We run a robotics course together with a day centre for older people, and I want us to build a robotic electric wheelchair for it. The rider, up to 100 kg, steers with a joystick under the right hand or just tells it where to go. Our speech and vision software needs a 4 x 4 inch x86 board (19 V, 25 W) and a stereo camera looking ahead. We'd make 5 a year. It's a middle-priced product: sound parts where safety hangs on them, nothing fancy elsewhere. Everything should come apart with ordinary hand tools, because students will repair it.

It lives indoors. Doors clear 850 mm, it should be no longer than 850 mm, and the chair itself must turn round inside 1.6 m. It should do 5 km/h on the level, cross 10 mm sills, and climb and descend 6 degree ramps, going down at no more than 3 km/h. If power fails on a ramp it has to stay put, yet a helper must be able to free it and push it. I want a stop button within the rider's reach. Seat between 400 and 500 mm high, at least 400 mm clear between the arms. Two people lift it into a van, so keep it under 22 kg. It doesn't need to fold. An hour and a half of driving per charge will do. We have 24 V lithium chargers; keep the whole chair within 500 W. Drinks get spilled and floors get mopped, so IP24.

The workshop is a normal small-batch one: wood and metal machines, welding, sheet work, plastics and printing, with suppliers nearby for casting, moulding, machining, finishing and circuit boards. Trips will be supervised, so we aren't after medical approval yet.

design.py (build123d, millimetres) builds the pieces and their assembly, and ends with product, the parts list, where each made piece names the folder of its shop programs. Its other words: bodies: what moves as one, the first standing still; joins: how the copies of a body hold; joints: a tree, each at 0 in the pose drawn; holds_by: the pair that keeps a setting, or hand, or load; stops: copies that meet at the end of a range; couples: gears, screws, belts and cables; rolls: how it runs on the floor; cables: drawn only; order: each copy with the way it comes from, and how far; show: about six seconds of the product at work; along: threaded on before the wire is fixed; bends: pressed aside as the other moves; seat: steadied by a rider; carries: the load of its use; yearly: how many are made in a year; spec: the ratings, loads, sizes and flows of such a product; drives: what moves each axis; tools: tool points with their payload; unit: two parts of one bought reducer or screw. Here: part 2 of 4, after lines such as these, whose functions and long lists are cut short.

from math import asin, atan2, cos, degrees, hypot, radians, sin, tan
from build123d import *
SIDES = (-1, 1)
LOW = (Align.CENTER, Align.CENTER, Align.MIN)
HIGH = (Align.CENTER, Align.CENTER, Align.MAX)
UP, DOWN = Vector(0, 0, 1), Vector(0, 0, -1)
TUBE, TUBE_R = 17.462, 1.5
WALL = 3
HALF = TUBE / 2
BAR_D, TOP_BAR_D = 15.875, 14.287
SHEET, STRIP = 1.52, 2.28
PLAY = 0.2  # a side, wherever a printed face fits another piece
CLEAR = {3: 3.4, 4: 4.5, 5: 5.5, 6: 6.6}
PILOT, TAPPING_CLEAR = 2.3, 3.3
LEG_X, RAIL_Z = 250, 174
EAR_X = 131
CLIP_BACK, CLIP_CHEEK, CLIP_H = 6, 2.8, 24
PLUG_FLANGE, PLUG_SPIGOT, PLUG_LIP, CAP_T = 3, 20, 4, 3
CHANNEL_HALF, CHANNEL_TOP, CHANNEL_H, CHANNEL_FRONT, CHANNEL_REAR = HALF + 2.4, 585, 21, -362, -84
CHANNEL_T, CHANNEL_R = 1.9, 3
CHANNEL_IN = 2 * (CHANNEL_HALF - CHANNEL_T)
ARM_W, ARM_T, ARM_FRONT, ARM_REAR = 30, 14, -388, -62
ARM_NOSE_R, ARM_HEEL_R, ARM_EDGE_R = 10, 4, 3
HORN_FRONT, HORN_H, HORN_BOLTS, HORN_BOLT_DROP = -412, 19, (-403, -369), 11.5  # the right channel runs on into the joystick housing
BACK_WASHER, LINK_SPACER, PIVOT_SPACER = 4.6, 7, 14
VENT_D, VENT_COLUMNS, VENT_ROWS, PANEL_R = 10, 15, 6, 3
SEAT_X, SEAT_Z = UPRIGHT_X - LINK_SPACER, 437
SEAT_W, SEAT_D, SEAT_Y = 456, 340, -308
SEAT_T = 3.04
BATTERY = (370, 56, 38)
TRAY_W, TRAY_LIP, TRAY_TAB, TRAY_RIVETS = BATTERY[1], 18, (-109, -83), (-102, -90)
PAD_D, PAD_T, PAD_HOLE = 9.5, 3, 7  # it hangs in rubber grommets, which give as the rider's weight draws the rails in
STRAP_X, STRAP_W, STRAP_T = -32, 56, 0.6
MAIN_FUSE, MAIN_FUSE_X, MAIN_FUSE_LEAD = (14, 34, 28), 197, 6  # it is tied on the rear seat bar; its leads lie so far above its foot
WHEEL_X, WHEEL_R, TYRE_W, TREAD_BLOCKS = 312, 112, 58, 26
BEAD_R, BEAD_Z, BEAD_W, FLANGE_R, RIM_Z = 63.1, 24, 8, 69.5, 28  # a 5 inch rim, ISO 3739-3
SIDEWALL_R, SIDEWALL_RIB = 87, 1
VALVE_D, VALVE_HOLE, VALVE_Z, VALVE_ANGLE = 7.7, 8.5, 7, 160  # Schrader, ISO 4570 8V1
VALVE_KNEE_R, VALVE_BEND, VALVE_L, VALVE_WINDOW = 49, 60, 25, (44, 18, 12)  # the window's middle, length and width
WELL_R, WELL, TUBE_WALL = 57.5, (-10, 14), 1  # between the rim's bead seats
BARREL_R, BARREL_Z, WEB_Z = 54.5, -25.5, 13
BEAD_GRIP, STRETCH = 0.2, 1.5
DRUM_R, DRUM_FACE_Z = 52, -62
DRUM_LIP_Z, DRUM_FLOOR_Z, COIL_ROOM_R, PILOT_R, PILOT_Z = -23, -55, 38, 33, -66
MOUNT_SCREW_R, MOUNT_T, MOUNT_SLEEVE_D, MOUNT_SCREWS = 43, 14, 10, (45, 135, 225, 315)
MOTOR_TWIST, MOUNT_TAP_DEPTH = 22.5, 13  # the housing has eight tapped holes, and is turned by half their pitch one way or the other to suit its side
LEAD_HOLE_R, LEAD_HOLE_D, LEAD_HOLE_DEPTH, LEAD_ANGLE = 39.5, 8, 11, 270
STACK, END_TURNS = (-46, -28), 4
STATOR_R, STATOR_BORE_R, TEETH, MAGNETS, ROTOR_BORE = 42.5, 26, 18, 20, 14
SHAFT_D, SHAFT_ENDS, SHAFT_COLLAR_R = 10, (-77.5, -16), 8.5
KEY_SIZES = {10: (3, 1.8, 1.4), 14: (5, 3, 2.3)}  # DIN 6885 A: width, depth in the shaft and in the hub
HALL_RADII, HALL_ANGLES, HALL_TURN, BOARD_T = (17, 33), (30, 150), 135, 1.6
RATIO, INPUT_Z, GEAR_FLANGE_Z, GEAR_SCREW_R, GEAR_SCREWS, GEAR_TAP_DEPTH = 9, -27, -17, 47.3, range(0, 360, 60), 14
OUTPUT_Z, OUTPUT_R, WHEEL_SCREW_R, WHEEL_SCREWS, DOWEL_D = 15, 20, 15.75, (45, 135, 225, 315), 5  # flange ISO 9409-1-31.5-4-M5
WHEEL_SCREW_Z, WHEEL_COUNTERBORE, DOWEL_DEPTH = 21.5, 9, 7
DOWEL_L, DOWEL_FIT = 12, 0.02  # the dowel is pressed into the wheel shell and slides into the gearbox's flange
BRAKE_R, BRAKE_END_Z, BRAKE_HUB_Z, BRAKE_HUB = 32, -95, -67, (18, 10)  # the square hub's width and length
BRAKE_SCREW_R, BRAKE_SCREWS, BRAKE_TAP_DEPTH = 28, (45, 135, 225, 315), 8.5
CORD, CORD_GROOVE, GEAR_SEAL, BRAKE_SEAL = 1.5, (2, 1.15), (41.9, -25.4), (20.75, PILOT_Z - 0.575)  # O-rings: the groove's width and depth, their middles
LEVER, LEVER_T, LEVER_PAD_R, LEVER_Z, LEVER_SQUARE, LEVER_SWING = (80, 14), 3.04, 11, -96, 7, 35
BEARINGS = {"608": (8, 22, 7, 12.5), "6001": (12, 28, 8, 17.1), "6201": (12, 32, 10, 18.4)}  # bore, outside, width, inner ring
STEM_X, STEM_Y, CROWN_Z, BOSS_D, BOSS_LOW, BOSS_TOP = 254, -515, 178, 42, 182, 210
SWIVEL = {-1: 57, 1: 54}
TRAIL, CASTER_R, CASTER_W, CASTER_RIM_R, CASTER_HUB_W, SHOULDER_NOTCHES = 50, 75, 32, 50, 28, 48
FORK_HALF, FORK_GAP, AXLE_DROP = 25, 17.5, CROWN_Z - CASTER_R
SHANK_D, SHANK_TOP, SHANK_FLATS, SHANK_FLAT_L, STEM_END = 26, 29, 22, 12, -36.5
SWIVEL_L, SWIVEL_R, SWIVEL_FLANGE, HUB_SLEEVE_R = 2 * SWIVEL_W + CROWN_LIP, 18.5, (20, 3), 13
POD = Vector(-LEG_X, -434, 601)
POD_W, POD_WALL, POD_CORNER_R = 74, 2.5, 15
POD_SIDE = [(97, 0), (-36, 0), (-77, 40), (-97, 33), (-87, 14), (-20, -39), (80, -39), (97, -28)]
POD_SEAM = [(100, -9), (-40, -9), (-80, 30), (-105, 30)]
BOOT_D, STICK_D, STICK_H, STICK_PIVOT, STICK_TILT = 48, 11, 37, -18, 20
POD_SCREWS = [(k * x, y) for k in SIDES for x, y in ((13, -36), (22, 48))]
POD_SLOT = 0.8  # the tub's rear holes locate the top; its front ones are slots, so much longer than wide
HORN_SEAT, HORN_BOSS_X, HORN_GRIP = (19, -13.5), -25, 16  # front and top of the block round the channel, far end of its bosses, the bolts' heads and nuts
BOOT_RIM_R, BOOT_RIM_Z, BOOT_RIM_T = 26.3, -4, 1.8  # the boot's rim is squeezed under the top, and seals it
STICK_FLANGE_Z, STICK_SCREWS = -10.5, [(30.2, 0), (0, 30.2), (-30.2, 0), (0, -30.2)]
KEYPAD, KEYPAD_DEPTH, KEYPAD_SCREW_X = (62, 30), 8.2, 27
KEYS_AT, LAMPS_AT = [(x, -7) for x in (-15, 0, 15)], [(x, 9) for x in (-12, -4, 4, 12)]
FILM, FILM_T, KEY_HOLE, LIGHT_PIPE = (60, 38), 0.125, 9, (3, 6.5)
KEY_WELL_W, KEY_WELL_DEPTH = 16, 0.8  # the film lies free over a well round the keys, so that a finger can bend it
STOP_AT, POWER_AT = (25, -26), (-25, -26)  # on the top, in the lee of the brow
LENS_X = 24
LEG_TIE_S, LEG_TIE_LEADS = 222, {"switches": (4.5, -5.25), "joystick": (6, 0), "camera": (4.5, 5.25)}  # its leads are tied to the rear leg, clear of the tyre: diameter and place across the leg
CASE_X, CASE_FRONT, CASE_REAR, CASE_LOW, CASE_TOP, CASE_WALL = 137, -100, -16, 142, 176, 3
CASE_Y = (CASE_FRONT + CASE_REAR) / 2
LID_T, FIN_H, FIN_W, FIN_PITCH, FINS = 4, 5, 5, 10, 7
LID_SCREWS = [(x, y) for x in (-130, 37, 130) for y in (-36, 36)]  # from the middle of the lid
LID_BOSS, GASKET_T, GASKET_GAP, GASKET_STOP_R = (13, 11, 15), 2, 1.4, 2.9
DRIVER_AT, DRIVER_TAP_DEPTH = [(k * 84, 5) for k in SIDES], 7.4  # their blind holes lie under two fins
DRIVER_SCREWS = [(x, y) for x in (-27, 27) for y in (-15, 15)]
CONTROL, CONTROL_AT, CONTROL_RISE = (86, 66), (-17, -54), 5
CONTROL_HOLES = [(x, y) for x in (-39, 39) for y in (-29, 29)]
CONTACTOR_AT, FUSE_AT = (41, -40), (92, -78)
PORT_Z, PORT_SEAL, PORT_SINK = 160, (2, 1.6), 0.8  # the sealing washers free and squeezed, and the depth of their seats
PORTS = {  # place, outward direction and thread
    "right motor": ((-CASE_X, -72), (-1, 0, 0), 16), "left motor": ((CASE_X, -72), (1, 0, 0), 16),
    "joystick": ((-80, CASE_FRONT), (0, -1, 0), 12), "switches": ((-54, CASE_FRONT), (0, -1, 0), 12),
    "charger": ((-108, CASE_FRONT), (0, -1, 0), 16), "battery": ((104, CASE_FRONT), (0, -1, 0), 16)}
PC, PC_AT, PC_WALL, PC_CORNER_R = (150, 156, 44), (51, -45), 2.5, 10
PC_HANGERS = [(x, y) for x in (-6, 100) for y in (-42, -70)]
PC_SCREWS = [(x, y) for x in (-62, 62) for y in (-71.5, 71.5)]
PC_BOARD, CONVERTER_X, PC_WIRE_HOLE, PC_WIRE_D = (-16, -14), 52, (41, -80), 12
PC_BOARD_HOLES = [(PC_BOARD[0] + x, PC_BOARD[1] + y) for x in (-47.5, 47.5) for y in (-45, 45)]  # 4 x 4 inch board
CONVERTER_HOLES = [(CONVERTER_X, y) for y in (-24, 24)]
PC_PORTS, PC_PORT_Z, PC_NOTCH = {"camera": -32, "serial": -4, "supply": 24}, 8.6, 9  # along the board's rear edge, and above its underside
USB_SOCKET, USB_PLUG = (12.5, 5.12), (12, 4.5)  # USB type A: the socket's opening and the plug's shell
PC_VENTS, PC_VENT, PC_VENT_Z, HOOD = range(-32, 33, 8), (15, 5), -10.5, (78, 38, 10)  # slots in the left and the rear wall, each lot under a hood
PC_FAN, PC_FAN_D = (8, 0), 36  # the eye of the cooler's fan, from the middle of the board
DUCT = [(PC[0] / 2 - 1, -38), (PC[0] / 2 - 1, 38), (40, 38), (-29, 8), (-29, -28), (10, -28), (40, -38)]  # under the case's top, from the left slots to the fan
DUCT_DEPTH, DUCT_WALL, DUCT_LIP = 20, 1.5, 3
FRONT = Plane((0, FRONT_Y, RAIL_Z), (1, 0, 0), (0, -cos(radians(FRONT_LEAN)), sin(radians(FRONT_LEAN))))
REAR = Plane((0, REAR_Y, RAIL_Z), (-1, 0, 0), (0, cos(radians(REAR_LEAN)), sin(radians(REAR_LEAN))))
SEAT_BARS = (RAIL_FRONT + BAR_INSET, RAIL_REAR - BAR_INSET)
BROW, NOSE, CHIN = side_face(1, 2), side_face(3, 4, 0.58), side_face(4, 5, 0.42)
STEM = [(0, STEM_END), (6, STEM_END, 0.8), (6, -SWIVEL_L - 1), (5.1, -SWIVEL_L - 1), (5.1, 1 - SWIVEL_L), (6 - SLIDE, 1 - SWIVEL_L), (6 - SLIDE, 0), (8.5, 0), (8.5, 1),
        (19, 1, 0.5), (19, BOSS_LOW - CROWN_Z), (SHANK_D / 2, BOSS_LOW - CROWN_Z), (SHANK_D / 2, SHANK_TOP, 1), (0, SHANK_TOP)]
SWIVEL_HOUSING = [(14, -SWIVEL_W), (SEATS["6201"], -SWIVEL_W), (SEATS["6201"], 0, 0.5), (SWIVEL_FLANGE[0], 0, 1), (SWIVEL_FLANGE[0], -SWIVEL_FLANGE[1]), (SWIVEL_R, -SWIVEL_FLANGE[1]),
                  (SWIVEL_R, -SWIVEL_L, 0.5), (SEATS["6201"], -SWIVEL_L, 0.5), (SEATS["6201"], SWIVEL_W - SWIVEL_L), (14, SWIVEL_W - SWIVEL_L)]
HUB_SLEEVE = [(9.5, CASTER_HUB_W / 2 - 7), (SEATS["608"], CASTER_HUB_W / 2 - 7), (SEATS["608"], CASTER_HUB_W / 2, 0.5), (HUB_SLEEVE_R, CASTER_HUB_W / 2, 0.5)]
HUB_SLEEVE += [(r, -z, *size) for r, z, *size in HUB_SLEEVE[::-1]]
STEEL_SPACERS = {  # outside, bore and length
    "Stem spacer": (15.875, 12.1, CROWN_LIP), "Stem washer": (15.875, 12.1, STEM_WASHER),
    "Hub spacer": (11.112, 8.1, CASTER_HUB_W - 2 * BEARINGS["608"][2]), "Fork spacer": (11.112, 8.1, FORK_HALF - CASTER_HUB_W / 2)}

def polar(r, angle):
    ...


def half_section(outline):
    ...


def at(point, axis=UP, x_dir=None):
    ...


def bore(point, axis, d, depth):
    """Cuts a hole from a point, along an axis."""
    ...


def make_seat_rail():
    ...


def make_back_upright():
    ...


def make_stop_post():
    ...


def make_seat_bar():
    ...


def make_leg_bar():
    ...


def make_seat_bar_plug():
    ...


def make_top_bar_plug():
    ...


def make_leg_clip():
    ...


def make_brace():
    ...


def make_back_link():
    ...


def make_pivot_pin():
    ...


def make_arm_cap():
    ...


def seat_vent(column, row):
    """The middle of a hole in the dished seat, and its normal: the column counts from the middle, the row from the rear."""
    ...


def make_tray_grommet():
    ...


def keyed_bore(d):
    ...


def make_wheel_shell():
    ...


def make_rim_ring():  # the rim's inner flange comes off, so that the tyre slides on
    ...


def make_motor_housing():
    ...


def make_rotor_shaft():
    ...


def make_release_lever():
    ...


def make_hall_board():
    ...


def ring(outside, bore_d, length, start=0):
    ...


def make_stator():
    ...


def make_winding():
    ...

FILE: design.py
def make_rotor():
    with BuildPart() as rotor:
        with BuildSketch(Plane.XY.offset(STACK[0])):
            Circle(STATOR_BORE_R - 3.4)
            with PolarLocations(STATOR_BORE_R - 2.2, MAGNETS):
                Rectangle(3, 6.2)
            with PolarLocations(15, 6):
                Circle(3.5, mode=Mode.SUBTRACT)
            add(keyed_bore(ROTOR_BORE), mode=Mode.SUBTRACT)
        extrude(amount=STACK[1] - STACK[0])
    return rotor.part


def o_ring(middle_r):
    with BuildPart() as seal:
        Torus(middle_r, CORD / 2)
    return seal.part


def make_gearbox():  # its ring gear, bearings and lip seal are not drawn
    groove, (low, high) = STATOR_R - CORD_GROOVE[1], (GEAR_SEAL[1] + k * CORD_GROOVE[0] / 2 for k in SIDES)
    with BuildPart() as case:
        revolve(half_section([(11.05, DRUM_LIP_Z), (39, DRUM_LIP_Z), (39, STACK[1] + 0.5), (STATOR_R, STACK[1] + 0.5, 0.5), (STATOR_R, low), (groove, low), (groove, high), (STATOR_R, high),
                              (STATOR_R, DRUM_LIP_Z), (DRUM_R, DRUM_LIP_Z, 0.5), (DRUM_R, GEAR_FLANGE_Z, 0.5), (43, GEAR_FLANGE_Z), (43, 0, 1), (34, 0), (34, 11, 1),
                              (28.05, 11), (28.05, -2.9), (39, -2.9), (39, -15), (11.05, -15)]), Axis.Z)
        for angle in GEAR_SCREWS:
            bore((*polar(GEAR_SCREW_R, angle), DRUM_LIP_Z), UP, CLEAR[4], GEAR_FLANGE_Z - DRUM_LIP_Z)
    return case.part


def make_gearbox_flange():  # the carrier and its three planets are drawn as one
    with BuildPart() as carrier:
        revolve(half_section([(6, -14.9), (38, -14.9), (38, -3), (28, -3), (28, WEB_Z - 1), (OUTPUT_R, WEB_Z - 1), (OUTPUT_R, OUTPUT_Z, 0.5), (0, OUTPUT_Z), (0, -3), (6, -3)]), Axis.Z)
        for angle in WHEEL_SCREWS:
            bore((*polar(WHEEL_SCREW_R, angle), OUTPUT_Z), DOWN, 5, 12)
        bore((WHEEL_SCREW_R, 0, OUTPUT_Z), DOWN, DOWEL_D + DOWEL_FIT, DOWEL_DEPTH)
    return carrier.part


def make_gearbox_pinion():
    with BuildPart() as pinion:
        revolve(half_section([(0, INPUT_Z), (11, INPUT_Z, 0.5), (11, -15), (5.6, -15), (5.6, -3.1), (0, -3.1)]), Axis.Z)
        extrude(Pos(0, 0, INPUT_Z) * keyed_bore(SHAFT_D), SHAFT_ENDS[1] + 0.5 - INPUT_Z, mode=Mode.SUBTRACT)
    return pinion.part


def make_brake():  # its armature, springs, coil and switch are not drawn
    (inner, outer), floor = (BRAKE_SEAL[0] + k * CORD_GROOVE[0] / 2 for k in SIDES), PILOT_Z - CORD_GROOVE[1]
    stop = LEVER_SWING / 2 + degrees(asin((LEVER[1] / 2 + 2.5) / 20))
    with BuildPart() as brake:
        revolve(half_section([(14, PILOT_Z), (inner, PILOT_Z), (inner, floor), (outer, floor), (outer, PILOT_Z), (BRAKE_R, PILOT_Z, 0.5), (BRAKE_R, BRAKE_END_Z, 0.5), (5.05, BRAKE_END_Z),
                              (5.05, -83.1), (12.1, -83.1), (12.1, -79.9), (0, -79.9), (0, -78), (14, -78), (14, -73.1), (24, -73.1), (24, -68.9), (14, -68.9)]), Axis.Z)
        with Locations([(*polar(20, k * stop), BRAKE_END_Z) for k in SIDES]):  # the lever's stops
            Cylinder(2.5, 4, align=HIGH)
        for angle in BRAKE_SCREWS:
            bore((*polar(BRAKE_SCREW_R, angle), PILOT_Z), DOWN, CLEAR[4], PILOT_Z - BRAKE_END_Z)
    return brake.part


def make_brake_disc():  # linings on a steel core, which floats on the square hub
    with BuildPart() as disc:
        with BuildSketch(Plane.XY.offset(-73)):
            Circle(23.5)
            Rectangle(BRAKE_HUB[0] + 0.1, BRAKE_HUB[0] + 0.1, mode=Mode.SUBTRACT)
        extrude(amount=4)
    return disc.part


def make_brake_hub():
    with BuildPart() as hub:
        with BuildSketch(Plane.XY.offset(BRAKE_HUB_Z)):
            RectangleRounded(BRAKE_HUB[0], BRAKE_HUB[0], 1)
            add(keyed_bore(SHAFT_D), mode=Mode.SUBTRACT)
        extrude(amount=-BRAKE_HUB[1])
        chamfer(hub.faces().sort_by(Axis.Z)[0].outer_wire().edges(), 0.5)
    return hub.part


CAM_END_Z = LEVER_Z - LEVER_T + 0.2


def make_release_cam():  # its ball ramp lifts the armature and has a detent at each end; the left and the right hand are drawn alike
    with BuildPart() as cam:
        revolve(half_section([(0, -80), (12, -80), (12, -83), (5, -83), (5, LEVER_Z), (0, LEVER_Z)]), Axis.Z)
        with BuildSketch(Plane.XY.offset(LEVER_Z)):
            RectangleRounded(LEVER_SQUARE, LEVER_SQUARE, 1)
        extrude(amount=CAM_END_Z - LEVER_Z)
        bore((0, 0, CAM_END_Z), UP, 4, 10)
    return cam.part


def tyre_room():
    """The section of the room inside the tyre."""
    with BuildSketch() as room:
        with Locations((BEAD_R, 0)):
            RectangleRounded(41, 46, 15, align=(Align.MIN, Align.CENTER))
    return room.sketch


def make_tyre():
    w = TYRE_W / 2
    with BuildPart() as tyre:
        with BuildSketch(Plane.XZ):
            with BuildLine():
                Line((BEAD_R - BEAD_GRIP, -BEAD_Z), (BEAD_R - BEAD_GRIP, BEAD_Z))
                for k in SIDES:
                    Line((BEAD_R - BEAD_GRIP, k * BEAD_Z), (FLANGE_R + 0.5, k * BEAD_Z))
                    ThreePointArc((FLANGE_R + 0.5, k * BEAD_Z), (SIDEWALL_R, k * w), (WHEEL_R - 9, k * (w - 3)))
                    ThreePointArc((WHEEL_R - 9, k * (w - 3)), (WHEEL_R - 5, k * (w - 5)), (WHEEL_R - 2.5, k * (w - 9)))
                ThreePointArc((WHEEL_R - 2.5, 9 - w), (WHEEL_R, 0), (WHEEL_R - 2.5, w - 9))
            make_face()
            with Locations([(SIDEWALL_R, k * (w - 0.3)) for k in SIDES]):
                Circle(SIDEWALL_RIB)
            add(tyre_room(), mode=Mode.SUBTRACT)
            with Locations((BEAD_R, 0)):  # it is open between its beads
                Rectangle(20, 2 * (BEAD_Z - BEAD_W), mode=Mode.SUBTRACT)
            with Locations([(WHEEL_R, k * 9) for k in SIDES]):
                Rectangle(8, 3.5, mode=Mode.SUBTRACT)
        revolve(axis=Axis.Z)
        with PolarLocations(WHEEL_R, TREAD_BLOCKS):
            Box(7.6, 8, 17, rotation=(20, 0, 0), mode=Mode.SUBTRACT)
        for k in SIDES:
            with Locations((0, 0, k * 21)), PolarLocations(WHEEL_R - 1, TREAD_BLOCKS, 180 / TREAD_BLOCKS):
                Box(9, 9, 25, rotation=(0, -k * 16, 0), mode=Mode.SUBTRACT)
    return tyre.part


def make_inner_tube():
    radial = Vector(*polar(-1, VALVE_ANGLE), 0)
    foot, knee = (UP * VALVE_Z - radial * r for r in (WELL_R + 0.6, VALVE_KNEE_R))
    outward = radial * cos(radians(VALVE_BEND)) + UP * sin(radians(VALVE_BEND))
    with BuildPart() as tube:
        with BuildSketch(Plane.XZ) as section:
            add(tyre_room())
            with Locations((WELL_R, sum(WELL) / 2)):  # pumped up, it fills the well
                RectangleRounded(20, WELL[1] - WELL[0], 2, align=(Align.MIN, Align.CENTER))
            add(offset(section.sketch_local, -TUBE_WALL, mode=Mode.PRIVATE), mode=Mode.SUBTRACT)
        revolve(axis=Axis.Z)
        with BuildLine() as path:
            FilletPolyline(foot, knee, knee + outward * (VALVE_L - 9), radius=6)
        with BuildSketch(Plane(foot, z_dir=radial)):
            Circle(VALVE_D / 2)
        sweep(path=path.wire())
        with Locations(at(knee + outward * (VALVE_L - 9), outward)):  # the valve's cap
            Cylinder(4.5, 9, align=LOW)
        bore(foot - radial, radial, 3, 6)
    return tube.part


def make_grommet():
    grip = DRUM_FLOOR_Z - DRUM_FACE_Z
    with BuildPart() as grommet:
        revolve(half_section([(3, -4), (6, -4, 1), (6, 0), (LEAD_HOLE_D / 2 + 0.15, 0), (LEAD_HOLE_D / 2 + 0.15, grip, 0.5), (3, grip)]), Axis.Z)
    return grommet.part


def key(d, length):
    width = KEY_SIZES[d][0]
    with BuildPart() as feather:
        with BuildSketch():
            SlotOverall(length, width)
        extrude(amount=width)
    return feather.part


# Casters
def make_stem():  # its flats key it in the bracket's boss
    with BuildPart() as stem:
        revolve(half_section(STEM), Axis.Z)
        with Locations([(0, k * SHANK_FLATS, SHANK_TOP) for k in SIDES]):
            Box(SHANK_D, SHANK_FLATS, SHANK_FLAT_L, align=HIGH, mode=Mode.SUBTRACT)
    return stem.part


def make_stem_spacer():
    return ring(*STEEL_SPACERS["Stem spacer"])


def make_stem_washer():
    return ring(*STEEL_SPACERS["Stem washer"])


def make_swivel_housing():
    with BuildPart() as housing:
        revolve(half_section(SWIVEL_HOUSING), Axis.Z)
    return housing.part


def make_hub_sleeve():
    with BuildPart() as sleeve:
        revolve(half_section(HUB_SLEEVE), Axis.Z)
    return sleeve.part


def make_hub_spacer():
    return ring(*STEEL_SPACERS["Hub spacer"])


def make_fork_spacer():  # it runs through the fork's cheek, so that the axle clamps only steel
    return ring(*STEEL_SPACERS["Fork spacer"])


def make_caster_fork():
    with BuildPart() as fork:
        with BuildSketch(Plane.YZ) as cheek:
            Polygon((-30, -6), (6, -6), (25, -44), (TRAIL + 20, -AXLE_DROP - 8), (TRAIL - 3, -AXLE_DROP - 19), (-2, -56), (-30, -38), align=None)
            fillet(cheek.vertices().filter_by(lambda v: v.Y < -AXLE_DROP), 11)
            fillet(cheek.vertices().filter_by(lambda v: -60 < v.Y < -10 and v.X > -10), 30)
        extrude(amount=FORK_HALF, both=True)
        with BuildSketch() as plan:
            with Locations((0, 50)):
                SlotCenterToCenter(100, 2 * FORK_HALF, rotation=90)
        extrude(amount=-2 * AXLE_DROP, mode=Mode.INTERSECT)
        revolve(half_section([(0, -SWIVEL_FLANGE[1]), (21.5, -SWIVEL_FLANGE[1]), (23.5, -4.5), (24.5, -7), (24.5, -30), (0, -30)]), Axis.Z)
        with Locations(at((0, TRAIL, -AXLE_DROP), (1, 0, 0))):
            Cylinder(CASTER_R + 4, 2 * FORK_GAP, mode=Mode.SUBTRACT)
            Cylinder(STEEL_SPACERS["Fork spacer"][0] / 2 + PLAY, 4 * FORK_HALF, mode=Mode.SUBTRACT)
        bore((0, 0, 0), DOWN, 2 * (SWIVEL_R + PLAY), SWIVEL_L + 1)
        bore((0, 0, 0), DOWN, 28, 80)  # room for a socket spanner
    return fork.part


def make_caster_hub():
    w, seat = CASTER_HUB_W / 2, HUB_SLEEVE_R + PLAY
    with BuildPart() as hub:
        revolve(half_section([(seat, -w, 0.5), (17, -w, 1), (17, w, 1), (seat, w, 0.5)]), Axis.Z)
        revolve(half_section([(38, 3 - w, 1), (43, 3 - w), (45, -w), (CASTER_RIM_R, -w, 1), (CASTER_RIM_R, -4), (CASTER_RIM_R + 2, -2), (CASTER_RIM_R + 2, 2), (CASTER_RIM_R, 4), (CASTER_RIM_R, w, 1),
                              (45, w), (43, w - 3), (38, w - 3, 1)]), Axis.Z)
        with BuildSketch():
            with PolarLocations(28, 5):
                Rectangle(26, 7)
        extrude(amount=w - 4, both=True)
    return hub.part


def make_caster_tyre():
    w, bead = CASTER_W / 2, CASTER_RIM_R - STRETCH
    with BuildPart() as tyre:
        with BuildSketch(Plane.XZ):
            with BuildLine():
                Polyline((CASTER_R - w, -w), (bead, 2 - w), (bead, -4), (bead + 2, -2), (bead + 2, 2), (bead, 4), (bead, w - 2), (CASTER_R - w, w))
                ThreePointArc((CASTER_R - w, w), (CASTER_R, 0), (CASTER_R - w, -w))
            make_face()
            with Locations((CASTER_R - w, 0)), PolarLocations(w, 4, -36, 96):
                Rectangle(2.4, 1.3, mode=Mode.SUBTRACT)
        revolve(axis=Axis.Z)
        with Locations([(0, 0, k * w) for k in SIDES]), PolarLocations(CASTER_R - 8, SHOULDER_NOTCHES):
            Box(5, 3, 8, mode=Mode.SUBTRACT)
    return tyre.part


# Joystick housing
POD_NOSE_Y, POD_FLOOR = ARM_FRONT - POD.Y, CHANNEL_TOP - POD.Z
POD_BOLTS = [(y - POD.Y, POD_FLOOR - HORN_BOLT_DROP) for y in HORN_BOLTS]


def pod_body(inset):
    with BuildPart() as pod:
        with BuildSketch(Plane.YZ) as side:
            Polygon(*POD_SIDE, align=None)
            if inset:
                offset(amount=-inset, kind=Kind.INTERSECTION)
            fillet(side.vertices(), 4.5 - inset)
        extrude(amount=POD_W / 2 - inset, both=True)
        if not inset:
            fillet(pod.faces().filter_by(Axis.X).edges(), 2)
        with BuildSketch():
            with Locations((0, POD_SIDE[0][0] + 0.5 - inset)):
                RectangleRounded(POD_W + 1 - 2 * inset, 250, POD_CORNER_R - inset, align=(Align.CENTER, Align.MAX))
        extrude(amount=60, both=True, mode=Mode.INTERSECT)
    return pod.part


def pod_half(way):
    """The hollow housing above (1) or below (-1) its seam, with the pocket for the arm."""
    with BuildPart() as room:
        add(pod_body(POD_WALL))
        with Locations((0, POD_NOSE_Y - 3, 0)):
            Box(ARM_W + 6, 100, 100, align=(Align.CENTER, Align.MIN, Align.CENTER), mode=Mode.SUBTRACT)
    with BuildPart() as half:
        add(pod_body(0))
        add(room.part, mode=Mode.SUBTRACT)
        with BuildPart(mode=Mode.PRIVATE) as posts:
            with Locations([(x, y, 9) for x, y in POD_SCREWS]):
                Cylinder(4.6, 55, align=HIGH)
            add(pod_body(1), mode=Mode.INTERSECT)
        add(posts.part)
        with BuildSketch(Plane.XY.offset(POD_FLOOR)):
            with Locations((0, POD_NOSE_Y - 0.3)):
                RectangleRounded(ARM_W + 0.6, 100, ARM_NOSE_R, align=(Align.CENTER, Align.MIN))
        extrude(amount=30, mode=Mode.SUBTRACT)
        with Locations((0, CHANNEL_FRONT - POD.Y - 1, 0)):
            Box(2 * CHANNEL_HALF + 0.7, 100, 100, align=(Align.CENTER, Align.MIN, Align.CENTER), mode=Mode.SUBTRACT)
        with BuildSketch(Plane.YZ):
            with BuildLine():
                Polyline(*POD_SEAM, (POD_SEAM[-1][0], way * 60), (POD_SEAM[0][0], way * 60), close=True)
            make_face()
        extrude(amount=POD_W, both=True, mode=Mode.INTERSECT)
    return half.part


def make_joystick_top():
    seam = POD_SEAM[0][1]
    with BuildPart() as top:
        add(pod_half(1))
        bore((0, 0, 1), DOWN, BOOT_D - 0.6, 5)
        with Locations([(x, y, STICK_FLANGE_Z + 2) for x, y in STICK_SCREWS]):
            Cylinder(3.6, 7, align=LOW)
        for x, y in (STOP_AT, POWER_AT):
            bore((x, y, 0), DOWN, 12 + 2 * PLAY, POD_WALL)
        with Locations([(x, y, seam) for x, y in POD_SCREWS]):
            Cylinder(2.8, 1.5, align=HIGH)
        for x, y in STICK_SCREWS + POD_SCREWS:
            bore((x, y, -1.8), DOWN, PILOT, 12)
        with Locations(BROW):  # keypad
            with Locations([(k * KEYPAD_SCREW_X, 0, -2) for k in SIDES]):
                Cylinder(3.4, KEYPAD_DEPTH - 2, align=HIGH)
            with Locations([(k * KEYPAD_SCREW_X, 0, -1) for k in SIDES]):
                Cylinder(PILOT / 2, KEYPAD_DEPTH, align=HIGH, mode=Mode.SUBTRACT)
            with Locations(KEYS_AT):
                Cylinder(KEY_HOLE / 2, 6, mode=Mode.SUBTRACT)
            with Locations(LAMPS_AT):
                Cylinder(LIGHT_PIPE[0] / 2 + 0.1, 6, mode=Mode.SUBTRACT)
        with BuildSketch(BROW):
            SlotCenterPoint(KEYS_AT[1], KEYS_AT[2], KEY_WELL_W)
        extrude(amount=-KEY_WELL_DEPTH, mode=Mode.SUBTRACT)
    return top.part


POD_EXIT, TONGUE, LEAD_TIE_Y = (-24, -19.5), (3, 16.8), 86


def make_joystick_tub():
    seam = POD_SEAM[0][1]
    with BuildPart() as tub:
        add(pod_half(-1))
        with Locations((0, *HORN_SEAT)):  # it slides on the arm's steel channel, and two bolts cross both
            Box(ARM_W + 6, POD_NOSE_Y - 2 - HORN_SEAT[0], 24, align=(Align.CENTER, Align.MIN, Align.MAX))
        with BuildSketch(Plane.YZ.offset(HORN_BOSS_X)), Locations(POD_BOLTS):
            Rectangle(15, 19)
        extrude(amount=-HORN_BOSS_X - ARM_W / 2)
        with BuildSketch(Plane.YZ.offset(ARM_W / 2)), Locations(POD_BOLTS):
            Rectangle(15, 19)
        extrude(amount=(POD_W - ARM_W) / 2 - 1)
        with BuildSketch(Plane.XZ.offset(POD.Y - HORN_FRONT + 0.5)):
            with Locations((0, POD_FLOOR + PLAY)):
                Rectangle(2 * (CHANNEL_HALF + PLAY), HORN_H + 2 * PLAY, align=(Align.CENTER, Align.MAX))
            with Locations((0, POD_FLOOR - CHANNEL_T - PLAY)):
                RectangleRounded(CHANNEL_IN - 2 * PLAY, 2 * HORN_H, CHANNEL_R, align=(Align.CENTER, Align.MAX), mode=Mode.SUBTRACT)
        extrude(amount=HORN_FRONT - CHANNEL_FRONT - 1, mode=Mode.SUBTRACT)
        for y, z in POD_BOLTS:
            bore((HORN_BOSS_X, y, z), (1, 0, 0), CLEAR[5], POD_W / 2 - HORN_BOSS_X)
            bore((HORN_GRIP, y, z), (1, 0, 0), 10.5, POD_W / 2)
            with Locations((-HORN_GRIP, y, z - 4.8)):  # the nut drops into this slot
                Box(6.4, 8.3, 24, align=(Align.MAX, Align.CENTER, Align.MIN), mode=Mode.SUBTRACT)
        bore((0, 0, POD_SIDE[5][1]), UP, 3, POD_WALL)  # a drain
        for x, y in POD_SCREWS:
            for z, d, depth in ((seam, 6, 1.8), (seam, TAPPING_CLEAR, 6), (seam - 4, 6.2, 40)):  # for the top's spigot, the screw and its head
                with BuildSketch(Plane.XY.offset(z)), Locations((x, y)):
                    if y > 0:
                        Circle(d / 2)
                    else:
                        SlotCenterToCenter(POD_SLOT, d, rotation=90)
                extrude(amount=-depth, mode=Mode.SUBTRACT)
        with BuildSketch(Plane.XZ.offset(-POD_SIDE[0][0] - 1)):  # the leads leave here
            with Locations(POD_EXIT):
                SlotOverall(18, 8, rotation=90)
        extrude(amount=12, mode=Mode.SUBTRACT)
        with Locations((POD_EXIT[0] - 4, LEAD_TIE_Y - 4, POD_EXIT[1])):  # they are tied to this tongue, which takes their pull
            Box(TONGUE[0], 11.5, TONGUE[1], align=(Align.MAX, Align.MIN, Align.CENTER))
        with Locations(NOSE), Locations([(k * LENS_X, 0) for k in SIDES]):
            Cylinder(3.7, 2 * POD_WALL + 1, mode=Mode.SUBTRACT)
        with BuildSketch(CHIN):
            SlotOverall(28, 16)
        extrude(amount=POD_WALL + 0.5, both=True, mode=Mode.SUBTRACT)
    return tub.part


def plate(size, holes, hole_d, thickness, corner_r):
    with BuildPart() as flat:
        with BuildSketch():
            RectangleRounded(*size, corner_r)
            with Locations(holes):
                Circle(hole_d / 2, mode=Mode.SUBTRACT)
        extrude(amount=thickness)
    return flat.part


KEYPAD_HOLES = [(k * KEYPAD_SCREW_X, 0) for k in SIDES]


def make_keypad_board():
    return plate(KEYPAD, KEYPAD_HOLES, 3.2, BOARD_T, 2)


def make_keypad_film():  # self-adhesive; it shuts the keys' and lamps' holes
    with BuildPart() as film:
        with BuildSketch():
            RectangleRounded(*FILM, 4)
        extrude(amount=FILM_T)
    return film.part


def make_light_pipe():
    with BuildPart() as pipe:
        Cylinder(LIGHT_PIPE[0] / 2, LIGHT_PIPE[1], align=HIGH)
    return pipe.part


def make_joystick_base():
    with BuildPart() as base:
        with BuildSketch(Plane.XY.offset(STICK_FLANGE_Z)):
            Circle(BOOT_RIM_R)
            with PolarLocations(0, 2, 0, 180):
                SlotCenterToCenter(2 * STICK_SCREWS[0][0], 7.4)
            with Locations(STICK_SCREWS):
                Circle(TAPPING_CLEAR / 2, mode=Mode.SUBTRACT)
        extrude(amount=2)
        with Locations((0, 0, STICK_FLANGE_Z)):
            Box(33, 33, 20.5, align=HIGH)
        add(ring(2 * BOOT_RIM_R, 38, BOOT_RIM_Z - STICK_FLANGE_Z, STICK_FLANGE_Z))
        bore((0, 0, BOOT_RIM_Z), DOWN, 27, 23)
        bore((-15, 0, STICK_PIVOT), (1, 0, 0), 3.06, 30)
    return base.part


def make_joystick_gimbal():
    with BuildPart() as gimbal:
        Cylinder(1.5, 29.8, rotation=(0, 90, 0))
        Cylinder(11, 6)
        Cylinder(8, 6, mode=Mode.SUBTRACT)
        Cylinder(1.53, 30, rotation=(90, 0, 0), mode=Mode.SUBTRACT)
    return gimbal.part


def make_joystick_stick():
    top = STICK_H - STICK_PIVOT
    with BuildPart() as stick:
        revolve(half_section([(0, -4), (3, -4), (3, top - 29), (STICK_D / 2, top - 29), (STICK_D / 2, top, 1), (0, top)]), Axis.Z)
        Cylinder(1.5, 21, rotation=(90, 0, 0))
    return stick.part


def make_joystick_boot():
    rim = [(BOOT_D / 2 - 3, BOOT_RIM_Z), (BOOT_RIM_R, BOOT_RIM_Z), (BOOT_RIM_R, BOOT_RIM_Z + BOOT_RIM_T)]
    folds = [(BOOT_D / 2 - 0.5, BOOT_RIM_Z + BOOT_RIM_T), (22, 2), (19.5, -1), (17, 3.5), (14.5, 0.5), (12, 5), (9.5, 2), (7, 7), (3, 7.5)]
    with BuildPart() as boot:
        revolve(half_section(rim + folds + [(3, 6)] + [(r, z - 2) for r, z in folds[-2:0:-1]]), Axis.Z)
    return boot.part


def make_stop_button():
    with BuildPart() as button:
        revolve(half_section([(0, -20), (5, -20), (5, -11), (6, -11), (6, 0), (8, 0), (8, 3), (5, 3), (5, 6), (10, 6), (10, 11, 2), (0, 11)]), Axis.Z)
    return button.part


def make_power_switch():
    with BuildPart() as switch:
        revolve(half_section([(0, -20), (5, -20), (5, -11), (6, -11), (6, 0), (7, 0), (7, 1.5, 0.5), (4.5, 1.5), (4.5, 1), (0, 1)]), Axis.Z)
    return switch.part

def make_lead_tie():
    x, z = POD_EXIT
    with BuildPart() as tie:
        with BuildSketch(Plane.XZ.offset(-LEAD_TIE_Y)) as loop:
            with Locations((x - 4 - TONGUE[0], z)):
                Rectangle(TONGUE[0] + 7.1, TONGUE[1], align=(Align.MIN, Align.CENTER))
            fillet(loop.vertices().group_by(Axis.X)[-1], 3)
            inside = loop.sketch_local.face()
            offset(amount=1.1)
            with Locations((x - 2, z + 10.5)):
                Rectangle(4.5, 3.5)
            add(inside, mode=Mode.SUBTRACT)
        extrude(amount=1.25, both=True)
    return tie.part


def make_leg_tie():
    with BuildPart() as tie:
        with BuildSketch(Plane.XZ) as loop:
            with Locations((-HALF, 0)):
                Rectangle(TUBE + LEG_TIE_LEADS["joystick"][0], TUBE, align=(Align.MIN, Align.CENTER))
            fillet(loop.vertices().group_by(Axis.X)[0], TUBE_R)
            fillet(loop.vertices().group_by(Axis.X)[-1], 6)
            inside = loop.sketch_local.face()
            offset(amount=1.1)
            with Locations((-HALF - 2, 0)):
                Rectangle(3.5, 4.5)
            add(inside, mode=Mode.SUBTRACT)
        extrude(amount=1.25, both=True)
    return tie.part


def make_camera():
    with BuildPart() as camera:
        Box(62, 11, 6, align=HIGH)
        with Locations([(k * LENS_X, 0) for k in SIDES]):
            Cylinder(3.5, 2.2, align=LOW)
    return camera.part


def make_speaker():
    with BuildPart() as speaker:
        Box(36, 22, 5, align=HIGH)
        with BuildSketch():
            SlotOverall(27, 15)
        extrude(amount=1.5)
    return speaker.part


# Controller and computer
CASE_FLOOR, TAB_Z = CASE_LOW + CASE_WALL, CASE_LOW + CASE_WALL + CONTROL_RISE
CASE_SIZE, CASE_CORNER_R = (2 * CASE_X, CASE_REAR - CASE_FRONT), 5
CONTROL_SCREWS = [(CONTROL_AT[0] + x, CONTROL_AT[1] + y) for x, y in CONTROL_HOLES]


def case_rim():
    """The top of the tray's walls, with the bosses for the lid's screws."""
    with BuildSketch() as rim:
        Rectangle(*CASE_SIZE)
        Rectangle(CASE_SIZE[0] - 2 * CASE_WALL, CASE_SIZE[1] - 2 * CASE_WALL, mode=Mode.SUBTRACT)
        with Locations(LID_SCREWS):
            Rectangle(*LID_BOSS[:2])
        RectangleRounded(*CASE_SIZE, CASE_CORNER_R, mode=Mode.INTERSECT)
    return rim.sketch


def make_controller_tray():
    with BuildPart() as tray:
        with BuildSketch(Plane.XY.offset(CASE_LOW)), Locations((0, CASE_Y)):
            RectangleRounded(*CASE_SIZE, CASE_CORNER_R)
        extrude(amount=CASE_TOP - CASE_LOW)
        with BuildSketch(Plane.XY.offset(CASE_FLOOR)), Locations((0, CASE_Y)):
            RectangleRounded(CASE_SIZE[0] - 2 * CASE_WALL, CASE_SIZE[1] - 2 * CASE_WALL, CASE_CORNER_R - CASE_WALL)
        extrude(amount=CASE_TOP - CASE_FLOOR, mode=Mode.SUBTRACT)
        extrude(Pos(0, CASE_Y, CASE_TOP) * case_rim(), LID_BOSS[2], dir=DOWN)
        with Locations([(x, CASE_Y + y, CASE_TOP) for x, y in LID_SCREWS]):
            Cylinder(GASKET_STOP_R, GASKET_GAP, align=LOW)
        with BuildSketch(REAR.offset(-HALF)), Locations([(k * EAR_X, -20) for k in SIDES]):  # ears on the rear rail
            Rectangle(11, 27, align=(Align.CENTER, Align.MIN))
        extrude(amount=-18)
        with BuildSketch(REAR.offset(-HALF)), Locations([(k * EAR_X, -20) for k in SIDES]):  # and their hooks under it
            Rectangle(11, 20 - HALF, align=(Align.CENTER, Align.MIN))
        extrude(amount=TUBE - 1)
        for k in SIDES:
            bore(REAR.from_local_coords((k * EAR_X, 0, -HALF)), -REAR.z_dir, 6, 12)
        with Locations([(x, y, CASE_FLOOR) for x, y in [*CONTROL_SCREWS, CONTACTOR_AT, FUSE_AT]]):
            Cylinder(3.4, CONTROL_RISE, align=LOW)
        for x, y in [*CONTROL_SCREWS, CONTACTOR_AT, FUSE_AT]:
            bore((x, y, TAB_Z), DOWN, PILOT, 7)
        for x, y in LID_SCREWS:
            bore((x, CASE_Y + y, CASE_TOP + GASKET_GAP), DOWN, PILOT, 14)
        for x, y in PC_HANGERS:
            bore((x, y, CASE_LOW), UP, TAPPING_CLEAR, CASE_WALL)
        bore((*PC_WIRE_HOLE, CASE_LOW), UP, PC_WIRE_D, CASE_WALL)
        for place, out, d in PORTS.values():
            bore((*place, PORT_Z), -Vector(out), d + 2 * PLAY, CASE_WALL)
            bore((*place, PORT_Z), -Vector(out), d + 5, PORT_SINK)
    return tray.part


FIN_PLACES = [FIN_PITCH * (i - (FINS - 1) / 2) for i in range(FINS)]
LID_TAPS = [(a + x, b + y) for a, b in DRIVER_AT for x, y in DRIVER_SCREWS]


def make_controller_lid():
    with BuildPart() as lid:
        add(plate(CASE_SIZE, LID_SCREWS, TAPPING_CLEAR, LID_T, CASE_CORNER_R))
        with Locations([(0, y, LID_T) for y in FIN_PLACES]):  # water runs off between them at both ends
            Box(CASE_SIZE[0], FIN_W, FIN_H, align=LOW)
        for x, y in LID_TAPS:
            bore((x, y, 0), UP, 3, DRIVER_TAP_DEPTH)
    return lid.part


def make_lid_gasket():
    with BuildPart() as gasket:
        with BuildSketch():
            add(case_rim())
            with Locations(LID_SCREWS):
                Circle(GASKET_STOP_R + 0.2, mode=Mode.SUBTRACT)
        extrude(amount=GASKET_T)
    return gasket.part


def make_wire_grommet():
    r = PC_WIRE_D / 2 + 0.35
    with BuildPart() as grommet:
        revolve(half_section([(0, -CASE_WALL - PC_WALL), (r, -CASE_WALL - PC_WALL, 0.5), (r, 0), (r + 1.5, 0), (r + 1.5, 2, 0.5), (0, 2)]), Axis.Z)
        for k in SIDES:
            bore((k * 2.5, 0, 2), DOWN, 3, 10)
    return grommet.part


def make_control_board():
    return plate(CONTROL, CONTROL_HOLES, 3.2, BOARD_T, 2)


def make_motor_driver():
    with BuildPart() as driver:
        add(plate((62, 38), DRIVER_SCREWS, CLEAR[3], 3, 2))
        with Locations((0, 0, 3)):
            Box(46, 38, 5, align=LOW)
        with Locations([(x, -8, 8) for x in (-12, 0, 12)]):
            Cylinder(5, 8, align=LOW)
        with Locations((0, 14, 8)):
            Box(40, 8, 8, align=LOW)
    return driver.part


def tabbed_box(size, reach):
    """A box on the floor of the tray, with a tab on a boss at the origin."""
    with BuildPart() as box:
        with Locations((-reach, 0, -CONTROL_RISE)):
            Box(*size, align=(Align.MAX, Align.CENTER, Align.MIN))
        with Locations((4, 0, 0)):
            Box(reach + 4, 9, 1.5, align=(Align.MAX, Align.CENTER, Align.MIN))
        bore((0, 0, 0), UP, TAPPING_CLEAR, 2)
    return box.part


STANDOFF_H = 8
PC_LEAD_RISE = STANDOFF_H + PC_PORT_Z - SHEET


def make_computer_case():
    x, y, z = PC
    with BuildPart() as case:
        with BuildSketch():
            RectangleRounded(x, y, PC_CORNER_R)
        extrude(amount=-z)
        with BuildSketch(Plane.XY.offset(-PC_WALL)):
            RectangleRounded(x - 2 * PC_WALL, y - 2 * PC_WALL, PC_CORNER_R - PC_WALL)
        extrude(amount=-z, mode=Mode.SUBTRACT)
        with BuildSketch(Plane.XY.offset(-DUCT_DEPTH)):  # the fan draws outside air through this duct, and drives it out at the rear
            Polygon(*DUCT, align=None)
        extrude(amount=DUCT_DEPTH - PC_WALL)
        with Locations(Pos(PC_BOARD) * Pos(*PC_FAN, -DUCT_DEPTH)):
            Cylinder(PC_FAN_D / 2 + DUCT_LIP, DUCT_WALL, align=LOW)
        with BuildSketch(Plane.XY.offset(-PC_WALL)) as airway:
            Polygon(*DUCT, align=None)
            offset(amount=-DUCT_WALL, kind=Kind.INTERSECTION)
        extrude(amount=PC_WALL + DUCT_WALL - DUCT_DEPTH, mode=Mode.SUBTRACT)
        with BuildSketch(Plane.XY.offset(-DUCT_DEPTH)):
            with Locations(Pos(PC_BOARD) * Pos(PC_FAN)):
                Circle(PC_FAN_D / 2)
            add(airway.sketch_local, mode=Mode.INTERSECT)
        extrude(amount=DUCT_WALL, mode=Mode.SUBTRACT)
        with Locations(PC_SCREWS):
            Cylinder(4.4, z, align=HIGH)
        hangers = [(a - PC_AT[0], b - PC_AT[1]) for a, b in PC_HANGERS]
        with Locations(hangers):
            Cylinder(3.6, 9, align=HIGH)
            Cylinder(PILOT / 2, 7.5, align=HIGH, mode=Mode.SUBTRACT)
        for a, b in PC_SCREWS:
            bore((a, b, -z), UP, PILOT, 9.5)
        bore((PC_WIRE_HOLE[0] - PC_AT[0], PC_WIRE_HOLE[1] - PC_AT[1], 0), DOWN, PC_WIRE_D, PC_WALL)
        with Locations(at((x / 2, 0, PC_VENT_Z), (1, 0, 0), (0, 1, 0)), at((18, y / 2, PC_VENT_Z), (0, 1, 0), (-1, 0, 0))):  # air inlet and outlet; their hoods are open below
            with Locations((0, -PC_VENT_Z - HOOD[1] / 2)):
                Box(*HOOD, align=LOW)
                with Locations((0, -2)):
                    Box(HOOD[0] - 4, HOOD[1], HOOD[2] - 2, align=LOW, mode=Mode.SUBTRACT)
            with Locations([(a, 0) for a in PC_VENTS]):
                Box(PC_VENT[1], PC_VENT[0], PC_WALL, align=HIGH, mode=Mode.SUBTRACT)
        with BuildSketch(Plane.XZ.offset(-y / 2)), Locations((PC_BOARD[0] + PC_PORTS["camera"], -z)):  # a notch for the camera's lead
            SlotOverall(2 * PC_LEAD_RISE + PC_NOTCH, PC_NOTCH, rotation=90)
        extrude(amount=PC_WALL, mode=Mode.SUBTRACT)
    return case.part


def make_computer_plate():
    with BuildPart() as floor:
        with BuildSketch():
            RectangleRounded(*PC[:2], PC_CORNER_R)
            with Locations(PC_SCREWS + CONVERTER_HOLES):
                Circle(CLEAR[3] / 2, mode=Mode.SUBTRACT)
            with Locations(PC_BOARD_HOLES):
                Circle(2.1, mode=Mode.SUBTRACT)
        extrude(amount=SHEET)
    return floor.part


def make_computer():
    with BuildPart() as computer:
        add(plate((102, 102), [(x - PC_BOARD[0], y - PC_BOARD[1]) for x, y in PC_BOARD_HOLES], CLEAR[3], BOARD_T, 3))
        with Locations((*PC_FAN, BOARD_T)):
            Box(64, 60, 15, align=LOW)
        bore((*PC_FAN, BOARD_T + 15), DOWN, PC_FAN_D, 5)
        with Locations([(x, 43, BOARD_T) for x in PC_PORTS.values()]):
            Box(15, 16, 14, align=LOW)
        with Locations([(PC_PORTS[name], 51, PC_PORT_Z) for name in ("camera", "serial")]):  # USB type A
            Box(USB_SOCKET[0], 9, USB_SOCKET[1], align=(Align.CENTER, Align.MAX, Align.CENTER), mode=Mode.SUBTRACT)
        bore((PC_PORTS["supply"], 51, PC_PORT_Z), (0, -1, 0), 5.54, 9)  # barrel jack 5.5 x 2.5
    return computer.part


def make_usb_plug():
    with BuildPart() as plug:
        Box(16, 8, 22, align=LOW)
        fillet(plug.edges().filter_by(Axis.Z), 2)
        Box(*USB_PLUG, 8.6, align=HIGH)
    return plug.part


def make_supply_plug():
    with BuildPart() as plug:
        revolve(half_section([(0, -8.6), (2.75, -8.6, 0.5), (2.75, 0), (5, 0), (5, 22, 2), (0, 22)]), Axis.Z)
    return plug.part


def make_notch_grommet():
    with BuildPart() as grommet:
        for width, start, length in ((PC_NOTCH + 0.3, 0, -PC_WALL), (PC_NOTCH + 4, 0, 1.5), (PC_NOTCH + 4, -PC_WALL, -1.5)):
            with BuildSketch(Plane.XY.offset(start)):
                Circle(width / 2)
                Rectangle(width, PC_LEAD_RISE, align=(Align.CENTER, Align.MAX))
                Circle(2.25, mode=Mode.SUBTRACT)
            extrude(amount=length)
    return grommet.part


def make_converter():
    with BuildPart() as converter:
        Box(22, 60, 18, align=LOW)
        for x, y in CONVERTER_HOLES:
            bore((0, y, 0), UP, 3, 6)
    return converter.part


def panel_socket(d):
    with BuildPart() as socket:
        revolve(half_section([(0, -12), (d / 2, -12, 0.5), (d / 2, 0), (d / 2 + 2, 0), (d / 2 + 2, 2), (d / 2, 2), (d / 2, 10, 0.5), (0, 10)]), Axis.Z)
    return socket.part


def cable_plug(d):
    r = d / 2
    with BuildPart() as plug:
        revolve(half_section([(r, 0), (r + 1.5, 0, 0.5), (r + 1.5, 12), (r + 0.5, 12), (r + 0.5, 22), (r - 1.5, 28), (0, 28), (0, 7.5), (r, 7.5)]), Axis.Z)
    return plug.part


def make_gland():
    with BuildPart() as gland:
        revolve(half_section([(4, -8), (8, -8), (8, 0), (7.6, 0), (7.6, 5.5), (10.6, 5.5), (10.6, 19), (9.8, 22), (7.6, 25), (4, 25)]), Axis.Z)
        extrude(hexagon(19), 3.5)
        bore((0, 0, 0), UP, 8, 3.5)
    return gland.part


def make_xt60_plug():
    with BuildPart() as plug:
        with BuildSketch() as section:
            Rectangle(16, 8)
            chamfer(section.vertices().group_by(Axis.X)[-1], 2.5)
        extrude(amount=8, both=True)
    return plug.part


def make_charging_plug():
    with BuildPart() as plug:
        with BuildSketch() as section:
            Rectangle(20, 8)
            chamfer(section.vertices().group_by(Axis.Y)[-1], 2.5)
        extrude(amount=8, both=True)
        for x in (-6, 0, 6):
            bore((x, 0, -8), UP, 3.5, 6)
    return plug.part


def make_battery_fuse():
    with BuildPart() as holder:
        Box(*MAIN_FUSE, align=LOW)
        fillet(holder.edges(), 3)
    return holder.part


def make_fuse_tie():
    y, z, r = MAIN_FUSE[1] / 2, MAIN_FUSE[2], BAR_D / 2
    with BuildPart() as tie:
        with BuildSketch(Plane.YZ) as loop:
            Polygon((-y, z), (-y, 0), (0, -y * tan(2 * atan2(r, y))), (y, 0), (y, z), align=None)
            fillet(loop.vertices().group_by(Axis.Y)[-1], 3)
            fillet(loop.vertices().sort_by(Axis.Y)[0], r)
            inside = loop.sketch_local.face()
            offset(amount=1.1)
            with Locations((0, -BAR_D - 2)):
                Rectangle(4.5, 3.5)
            add(inside, mode=Mode.SUBTRACT)
        extrude(amount=1.25, both=True)
    return tie.part


def make_battery():
    with BuildPart() as battery:
        Box(*BATTERY, align=LOW)
        fillet(battery.edges(), 6)
    return battery.part


def make_battery_strap():
    with BuildPart() as strap:
        with BuildSketch(Plane.YZ) as loop:
            with Locations((0, -TRAY_LIP)):
                Rectangle(BATTERY[1], BATTERY[2] + TRAY_LIP, align=(Align.CENTER, Align.MIN))
            fillet(loop.vertices().group_by(Axis.Y)[-1], 6)
            inside = loop.sketch_local.face()
            offset(amount=STRAP_T)
            add(inside, mode=Mode.SUBTRACT)
        extrude(amount=STRAP_W / 2, both=True)
    return strap.part


def cable_tie(pitch):
    span = pitch - VENT_D + 0.3
    with BuildPart() as tie:
        with BuildSketch(Plane.XZ) as loop:
            with BuildLine():
                ThreePointArc((-span / 2, 1), (0, 5), (span / 2, 1))
                Polyline((span / 2, 1), (span / 2, -9), (-span / 2, -9), (-span / 2, 1))
            inside = make_face()
            offset(amount=1.1)
            add(inside, mode=Mode.SUBTRACT)
        extrude(amount=1.25, both=True)
        with Locations((0, 0, -11)):
            Box(5, 4.5, 3.5)
    return tie.part


# Standard parts
def hexagon(across_flats, z=0):
    with BuildSketch(Plane.XY.offset(z)) as flats:
        RegularPolygon(across_flats / 2, 6, major_radius=False)
    return flats.sketch


def screw(d, length, head_d, head_h, key_size, domed=True):
    crown = [(head_d / 2, 0.15 * head_h), (0.45 * head_d, 0.4 * head_h), (0.35 * head_d, 0.78 * head_h), (0.2 * head_d, head_h)] if domed else [(head_d / 2, head_h, 0.1 * d)]
    with BuildPart() as part:
        revolve(half_section([(0, -length), (d / 2, -length, 0.12 * d), (d / 2, 0), (head_d / 2, 0), *crown, (0, head_h)]), Axis.Z)
        extrude(hexagon(key_size, head_h), -0.55 * head_h, mode=Mode.SUBTRACT)
    return part.part


def button_screw(d, length):
    return screw(d, length, {8: 14}.get(d, 1.9 * d), 0.55 * d, {3: 2, 4: 2.5, 5: 3, 8: 5}[d])


def cap_screw(d, length):
    return screw(d, length, {4: 7, 5: 8.5, 6: 10}[d], d, d - 1, domed=False)


def tapping_screw(d, length):
    head_r, head_h = {2.9: (2.75, 2.4), 3.5: (3.3, 2.9), 5.5: (5.2, 4.5)}[d]
    with BuildPart() as part:
        revolve(half_section([(0, -length), (0.1 * d, -length), (d / 2, 0.8 * d - length), (d / 2, 0), (head_r, 0), (head_r, head_h, 1), (0, head_h)]), Axis.Z)
        with Locations((0, 0, head_h)), PolarLocations(0, 2, 0, 180):
            Box(d, 0.7, 2.4, mode=Mode.SUBTRACT)
    return part.part


def dowel(d, length):
    with BuildPart() as part:
        revolve(half_section([(0, 0), (d / 2, 0, 0.5), (d / 2, length, 0.5), (0, length)]), Axis.Z)
    return part.part


def nylon_spacer(outside, bore_d, length):
    with BuildPart() as part:
        revolve(half_section([(bore_d / 2, 0, 0.4), (outside / 2, 0, 0.6), (outside / 2, length, 0.6), (bore_d / 2, length, 0.4)]), Axis.Z)
    return part.part


def nut(d, across_flats, height, collar=0):
    with BuildPart() as part:
        extrude(hexagon(across_flats), height)
        if collar:
            Cylinder(0.46 * across_flats, height + collar, align=LOW)
        bore((0, 0, 0), UP, d, height + collar)
    return part.part


def rivet(d, grip):
    with BuildPart() as part:
        with BuildSketch(Plane.XZ):
            with BuildLine():
                for z, way in ((0, 1), (-grip, -1)):
                    ThreePointArc((0.875 * d, z), (0.53 * d, z + way * 0.436 * d), (0, z + way * 0.6 * d))
                Polyline((0.875 * d, 0), (d / 2, 0), (d / 2, -grip), (0.875 * d, -grip))
                Line((0, 0.6 * d), (0, -grip - 0.6 * d))
            make_face()
        revolve(axis=Axis.Z)
        if d < 5:  # where a blind rivet's mandrel broke off
            bore((0, 0, 0.6 * d), DOWN, 0.5 * d, 0.4 * d)
    return part.part


def bearing_ring(name, outer):
    bore_d, outside, width, inner = BEARINGS[name]
    return ring(outside, inner + 0.1, width) if outer else ring(inner, bore_d, width)


def make_tube_cap():
    with BuildPart() as cap:
        with BuildSketch():
            RectangleRounded(TUBE, TUBE, TUBE_R)
        extrude(amount=CAP_T)
        chamfer(cap.edges().group_by(Axis.Z)[-1], 0.8)
        Box(TUBE - 2 * WALL + 0.08, TUBE - 2 * WALL + 0.08, 7, align=HIGH)  # its ribs, 0.6 oversize when free
        Box(TUBE - 2 * WALL - 3, TUBE - 2 * WALL - 3, 7, align=HIGH, mode=Mode.SUBTRACT)
    return cap.part


# Places
FRAMES = (FRONT, REAR)
HUBS = [at((k * WHEEL_X, 0, WHEEL_R), (k, 0, 0), (0, k, 0)) for k in SIDES]
MOTORS = [hub * Rot(0, 0, -k * MOTOR_TWIST) for hub, k in zip(HUBS, SIDES)]
BRAKES = [motor * Rot(0, 0, 90 - 90 * k) for motor, k in zip(MOTORS, SIDES)]
LEVERS = [brake * Rot(0, 0, k * LEVER_SWING / 2) for brake, k in zip(BRAKES, SIDES)]  # up, pointing rearward: the brakes work
FORKS = [Location((k * STEM_X, STEM_Y, CROWN_Z), (0, 0, -SWIVEL[k])) for k in SIDES]
CASTERS = [fork * at((0, TRAIL, -AXLE_DROP), (1, 0, 0), (0, 1, 0)) for fork in FORKS]
FLIP = Rot(0, 180, 0)
POD_PLACE, PC_PLACE = Pos(POD), Pos(*PC_AT, CASE_LOW)
PC_FLOOR, LID_PLACE = PC_PLACE * Pos(0, 0, -PC[2] - SHEET), Pos(0, CASE_Y, CASE_TOP + GASKET_GAP)
KEYPAD_PLACE = POD_PLACE * Location(BROW)
PORT_PLACES = [at((*place, PORT_Z), out) for place, out, d in PORTS.values()]
MOTOR_PORTS, (JOYSTICK_PORT, SWITCH_PORT), GLAND_PORTS = PORT_PLACES[:2], PORT_PLACES[2:4], PORT_PLACES[4:]
ON_SEAL = Pos(0, 0, PORT_SEAL[1] - PORT_SINK)
PLUGGED = ON_SEAL * Pos(0, 0, 2.5)
PC_BOARD_PLACE = PC_FLOOR * Pos(*PC_BOARD, STANDOFF_H)
PC_SOCKETS = {name: PC_BOARD_PLACE * at((x, 51, PC_PORT_Z), (0, 1, 0), (1, 0, 0)) for name, x in PC_PORTS.items()}
PC_LEAD_IN = Vector(PC_SOCKETS["camera"].position.X, PC_AT[1] + PC[1] / 2, PC_SOCKETS["camera"].position.Z)
RIVETS = {  # diameter and grip; the frame's are semi-tubular and the panels' blind, all drawn solid
    "Post": (6, 2 * TUBE + PIVOT_SPACER + STRIP), "Back pivot": (6, 2 * CHANNEL_HALF + BACK_WASHER + TUBE), "Link": (6, TUBE + LINK_SPACER + STRIP),
    "Arm": (5, 2 * CHANNEL_HALF), "Brace": (5, TUBE + STRIP), "Clip": (5, TUBE + 2 * CLIP_CHEEK),
    "Seat": (4.8, SEAT_T + WALL), "Back": (4, SHEET + WALL), "Spare": (4, SHEET + 0.8), "Tray": (4, 2 * PAD_T + STRIP + WALL)}
NYLON_SPACERS = {  # outside, bore and length
    "Pivot": (14, 8.3, PIVOT_SPACER), "Post": (14, 6.4, PIVOT_SPACER), "Link": (14, 6.4, LINK_SPACER), "Back": (14, 6.4, BACK_WASHER), "Channel": (10, 6.4, CHANNEL_IN)}
FUSE_PLACE = Pos(MAIN_FUSE_X, SEAT_BARS[1], SEAT_Z + BAR_D / 2)
FUSE_LEADS = [(FUSE_PLACE * Pos(0, k * MAIN_FUSE[1] / 2, MAIN_FUSE_LEAD)).position for k in SIDES]
TIED = {name: (*REAR.from_local_coords((LEG_X + HALF + d / 2, LEG_TIE_S, z)), *-REAR.y_dir) for name, (d, z) in LEG_TIE_LEADS.items()}
BATTERY_PLUG, CHARGER_PLUG = Vector(100, -212, 140), FRONT.from_local_coords((-122, HALF + 4, -7))


def on(plane, x, s, z, axis=UP):
    """A place on a leg frame or the back; x counts as in the chair."""
    return Location(plane) * at((x * plane.x_dir.X, s, z), axis)


def across(k, x, y, z):
    """A place on one side of the chair, facing outward."""
    return at((k * x, y, z), (k, 0, 0), (0, 1, 0))


def tie_place(a, b):
    (p, normal), (q, other) = seat_vent(*a), seat_vent(*b)
    return Pos(0, SEAT_Y, SEAT_Z + HALF) * at((p + q) / 2, normal + other, q - p)


if __name__ == "__main__":
    rail, upright, post, seat_bar, leg_bar = make_seat_rail(), make_back_upright(), make_stop_post(), make_seat_bar(), make_leg_bar()
    seat_plug, top_plug, clip, brace, link = make_seat_bar_plug(), make_top_bar_plug(), make_leg_clip(), make_brace(), make_back_link()
    arm_cap, tube_cap, pin, tray_grommet = make_arm_cap(), make_tube_cap(), make_pivot_pin(), make_tray_grommet()
    shell, rim_ring, tyre, inner_tube = make_wheel_shell(), make_rim_ring(), make_tyre(), make_inner_tube()
    drum, shaft, stator, winding, rotor, hall_board = make_motor_housing(), make_rotor_shaft(), make_stator(), make_winding(), make_rotor(), make_hall_board()
    gearbox, flange, pinion, gear_seal, brake_seal = make_gearbox(), make_gearbox_flange(), make_gearbox_pinion(), o_ring(GEAR_SEAL[0]), o_ring(BRAKE_SEAL[0])
    brake, disc, brake_hub, cam, lever = make_brake(), make_brake_disc(), make_brake_hub(), make_release_cam(), make_release_lever()
    fork, caster_hub, caster_tyre, stem, swivel_housing = make_caster_fork(), make_caster_hub(), make_caster_tyre(), make_stem(), make_swivel_housing()
    stem_spacer, stem_washer, hub_sleeve, hub_spacer, fork_spacer = make_stem_spacer(), make_stem_washer(), make_hub_sleeve(), make_hub_spacer(), make_fork_spacer()
    driver, gland, grommet, usb_plug, light_pipe = make_motor_driver(), make_gland(), make_grommet(), make_usb_plug(), make_light_pipe()
    sockets, plugs = {d: panel_socket(d) for d in (12, 16)}, {d: cable_plug(d) for d in (12, 16)}
    port_seals = {d: ring(d + 4, d, PORT_SEAL[0], (PORT_SEAL[1] - PORT_SEAL[0]) / 2 - PORT_SINK) for d in (12, 16)}
    races = {(name, outer): bearing_ring(name, outer) for name in BEARINGS for outer in (False, True)}
    spacers, rivets = {name: nylon_spacer(*size) for name, size in NYLON_SPACERS.items()}, {name: rivet(*size) for name, size in RIVETS.items()}
    m3x6, m3x8, m4x8, m4x12, m4x30, m8x60 = (button_screw(*size) for size in ((3, 6), (3, 8), (4, 8), (4, 12), (4, 30), (8, 60)))
    m5x8, m5x25, m5x30, m5x40 = (button_screw(5, length) for length in (8, 25, 30, 40))
    m4x16, m4x35, m5x16, m6x25, m6x65 = (cap_screw(*size) for size in ((4, 16), (4, 35), (5, 16), (6, 25), (6, 65)))
    short_screw, case_screw, lid_screw, arm_screw = (tapping_screw(*size) for size in ((2.9, 8), (2.9, 9.5), (2.9, 16), (3.5, 13)))
    m4_insert, m5_insert, standoff, shim = ring(5, 4, 6, -6), ring(6, 5, 8, -8), ring(4.2, 3, STANDOFF_H), ring(12, 5.3, (CHANNEL_IN - TUBE) / 2)
    m4_washer, m5_washer, m6_washer, mount_sleeve = ring(9, 4.3, 0.8), ring(10, 5.3, 1), ring(18, 6.4, 1.6), ring(MOUNT_SLEEVE_D, 6.4, MOUNT_T)
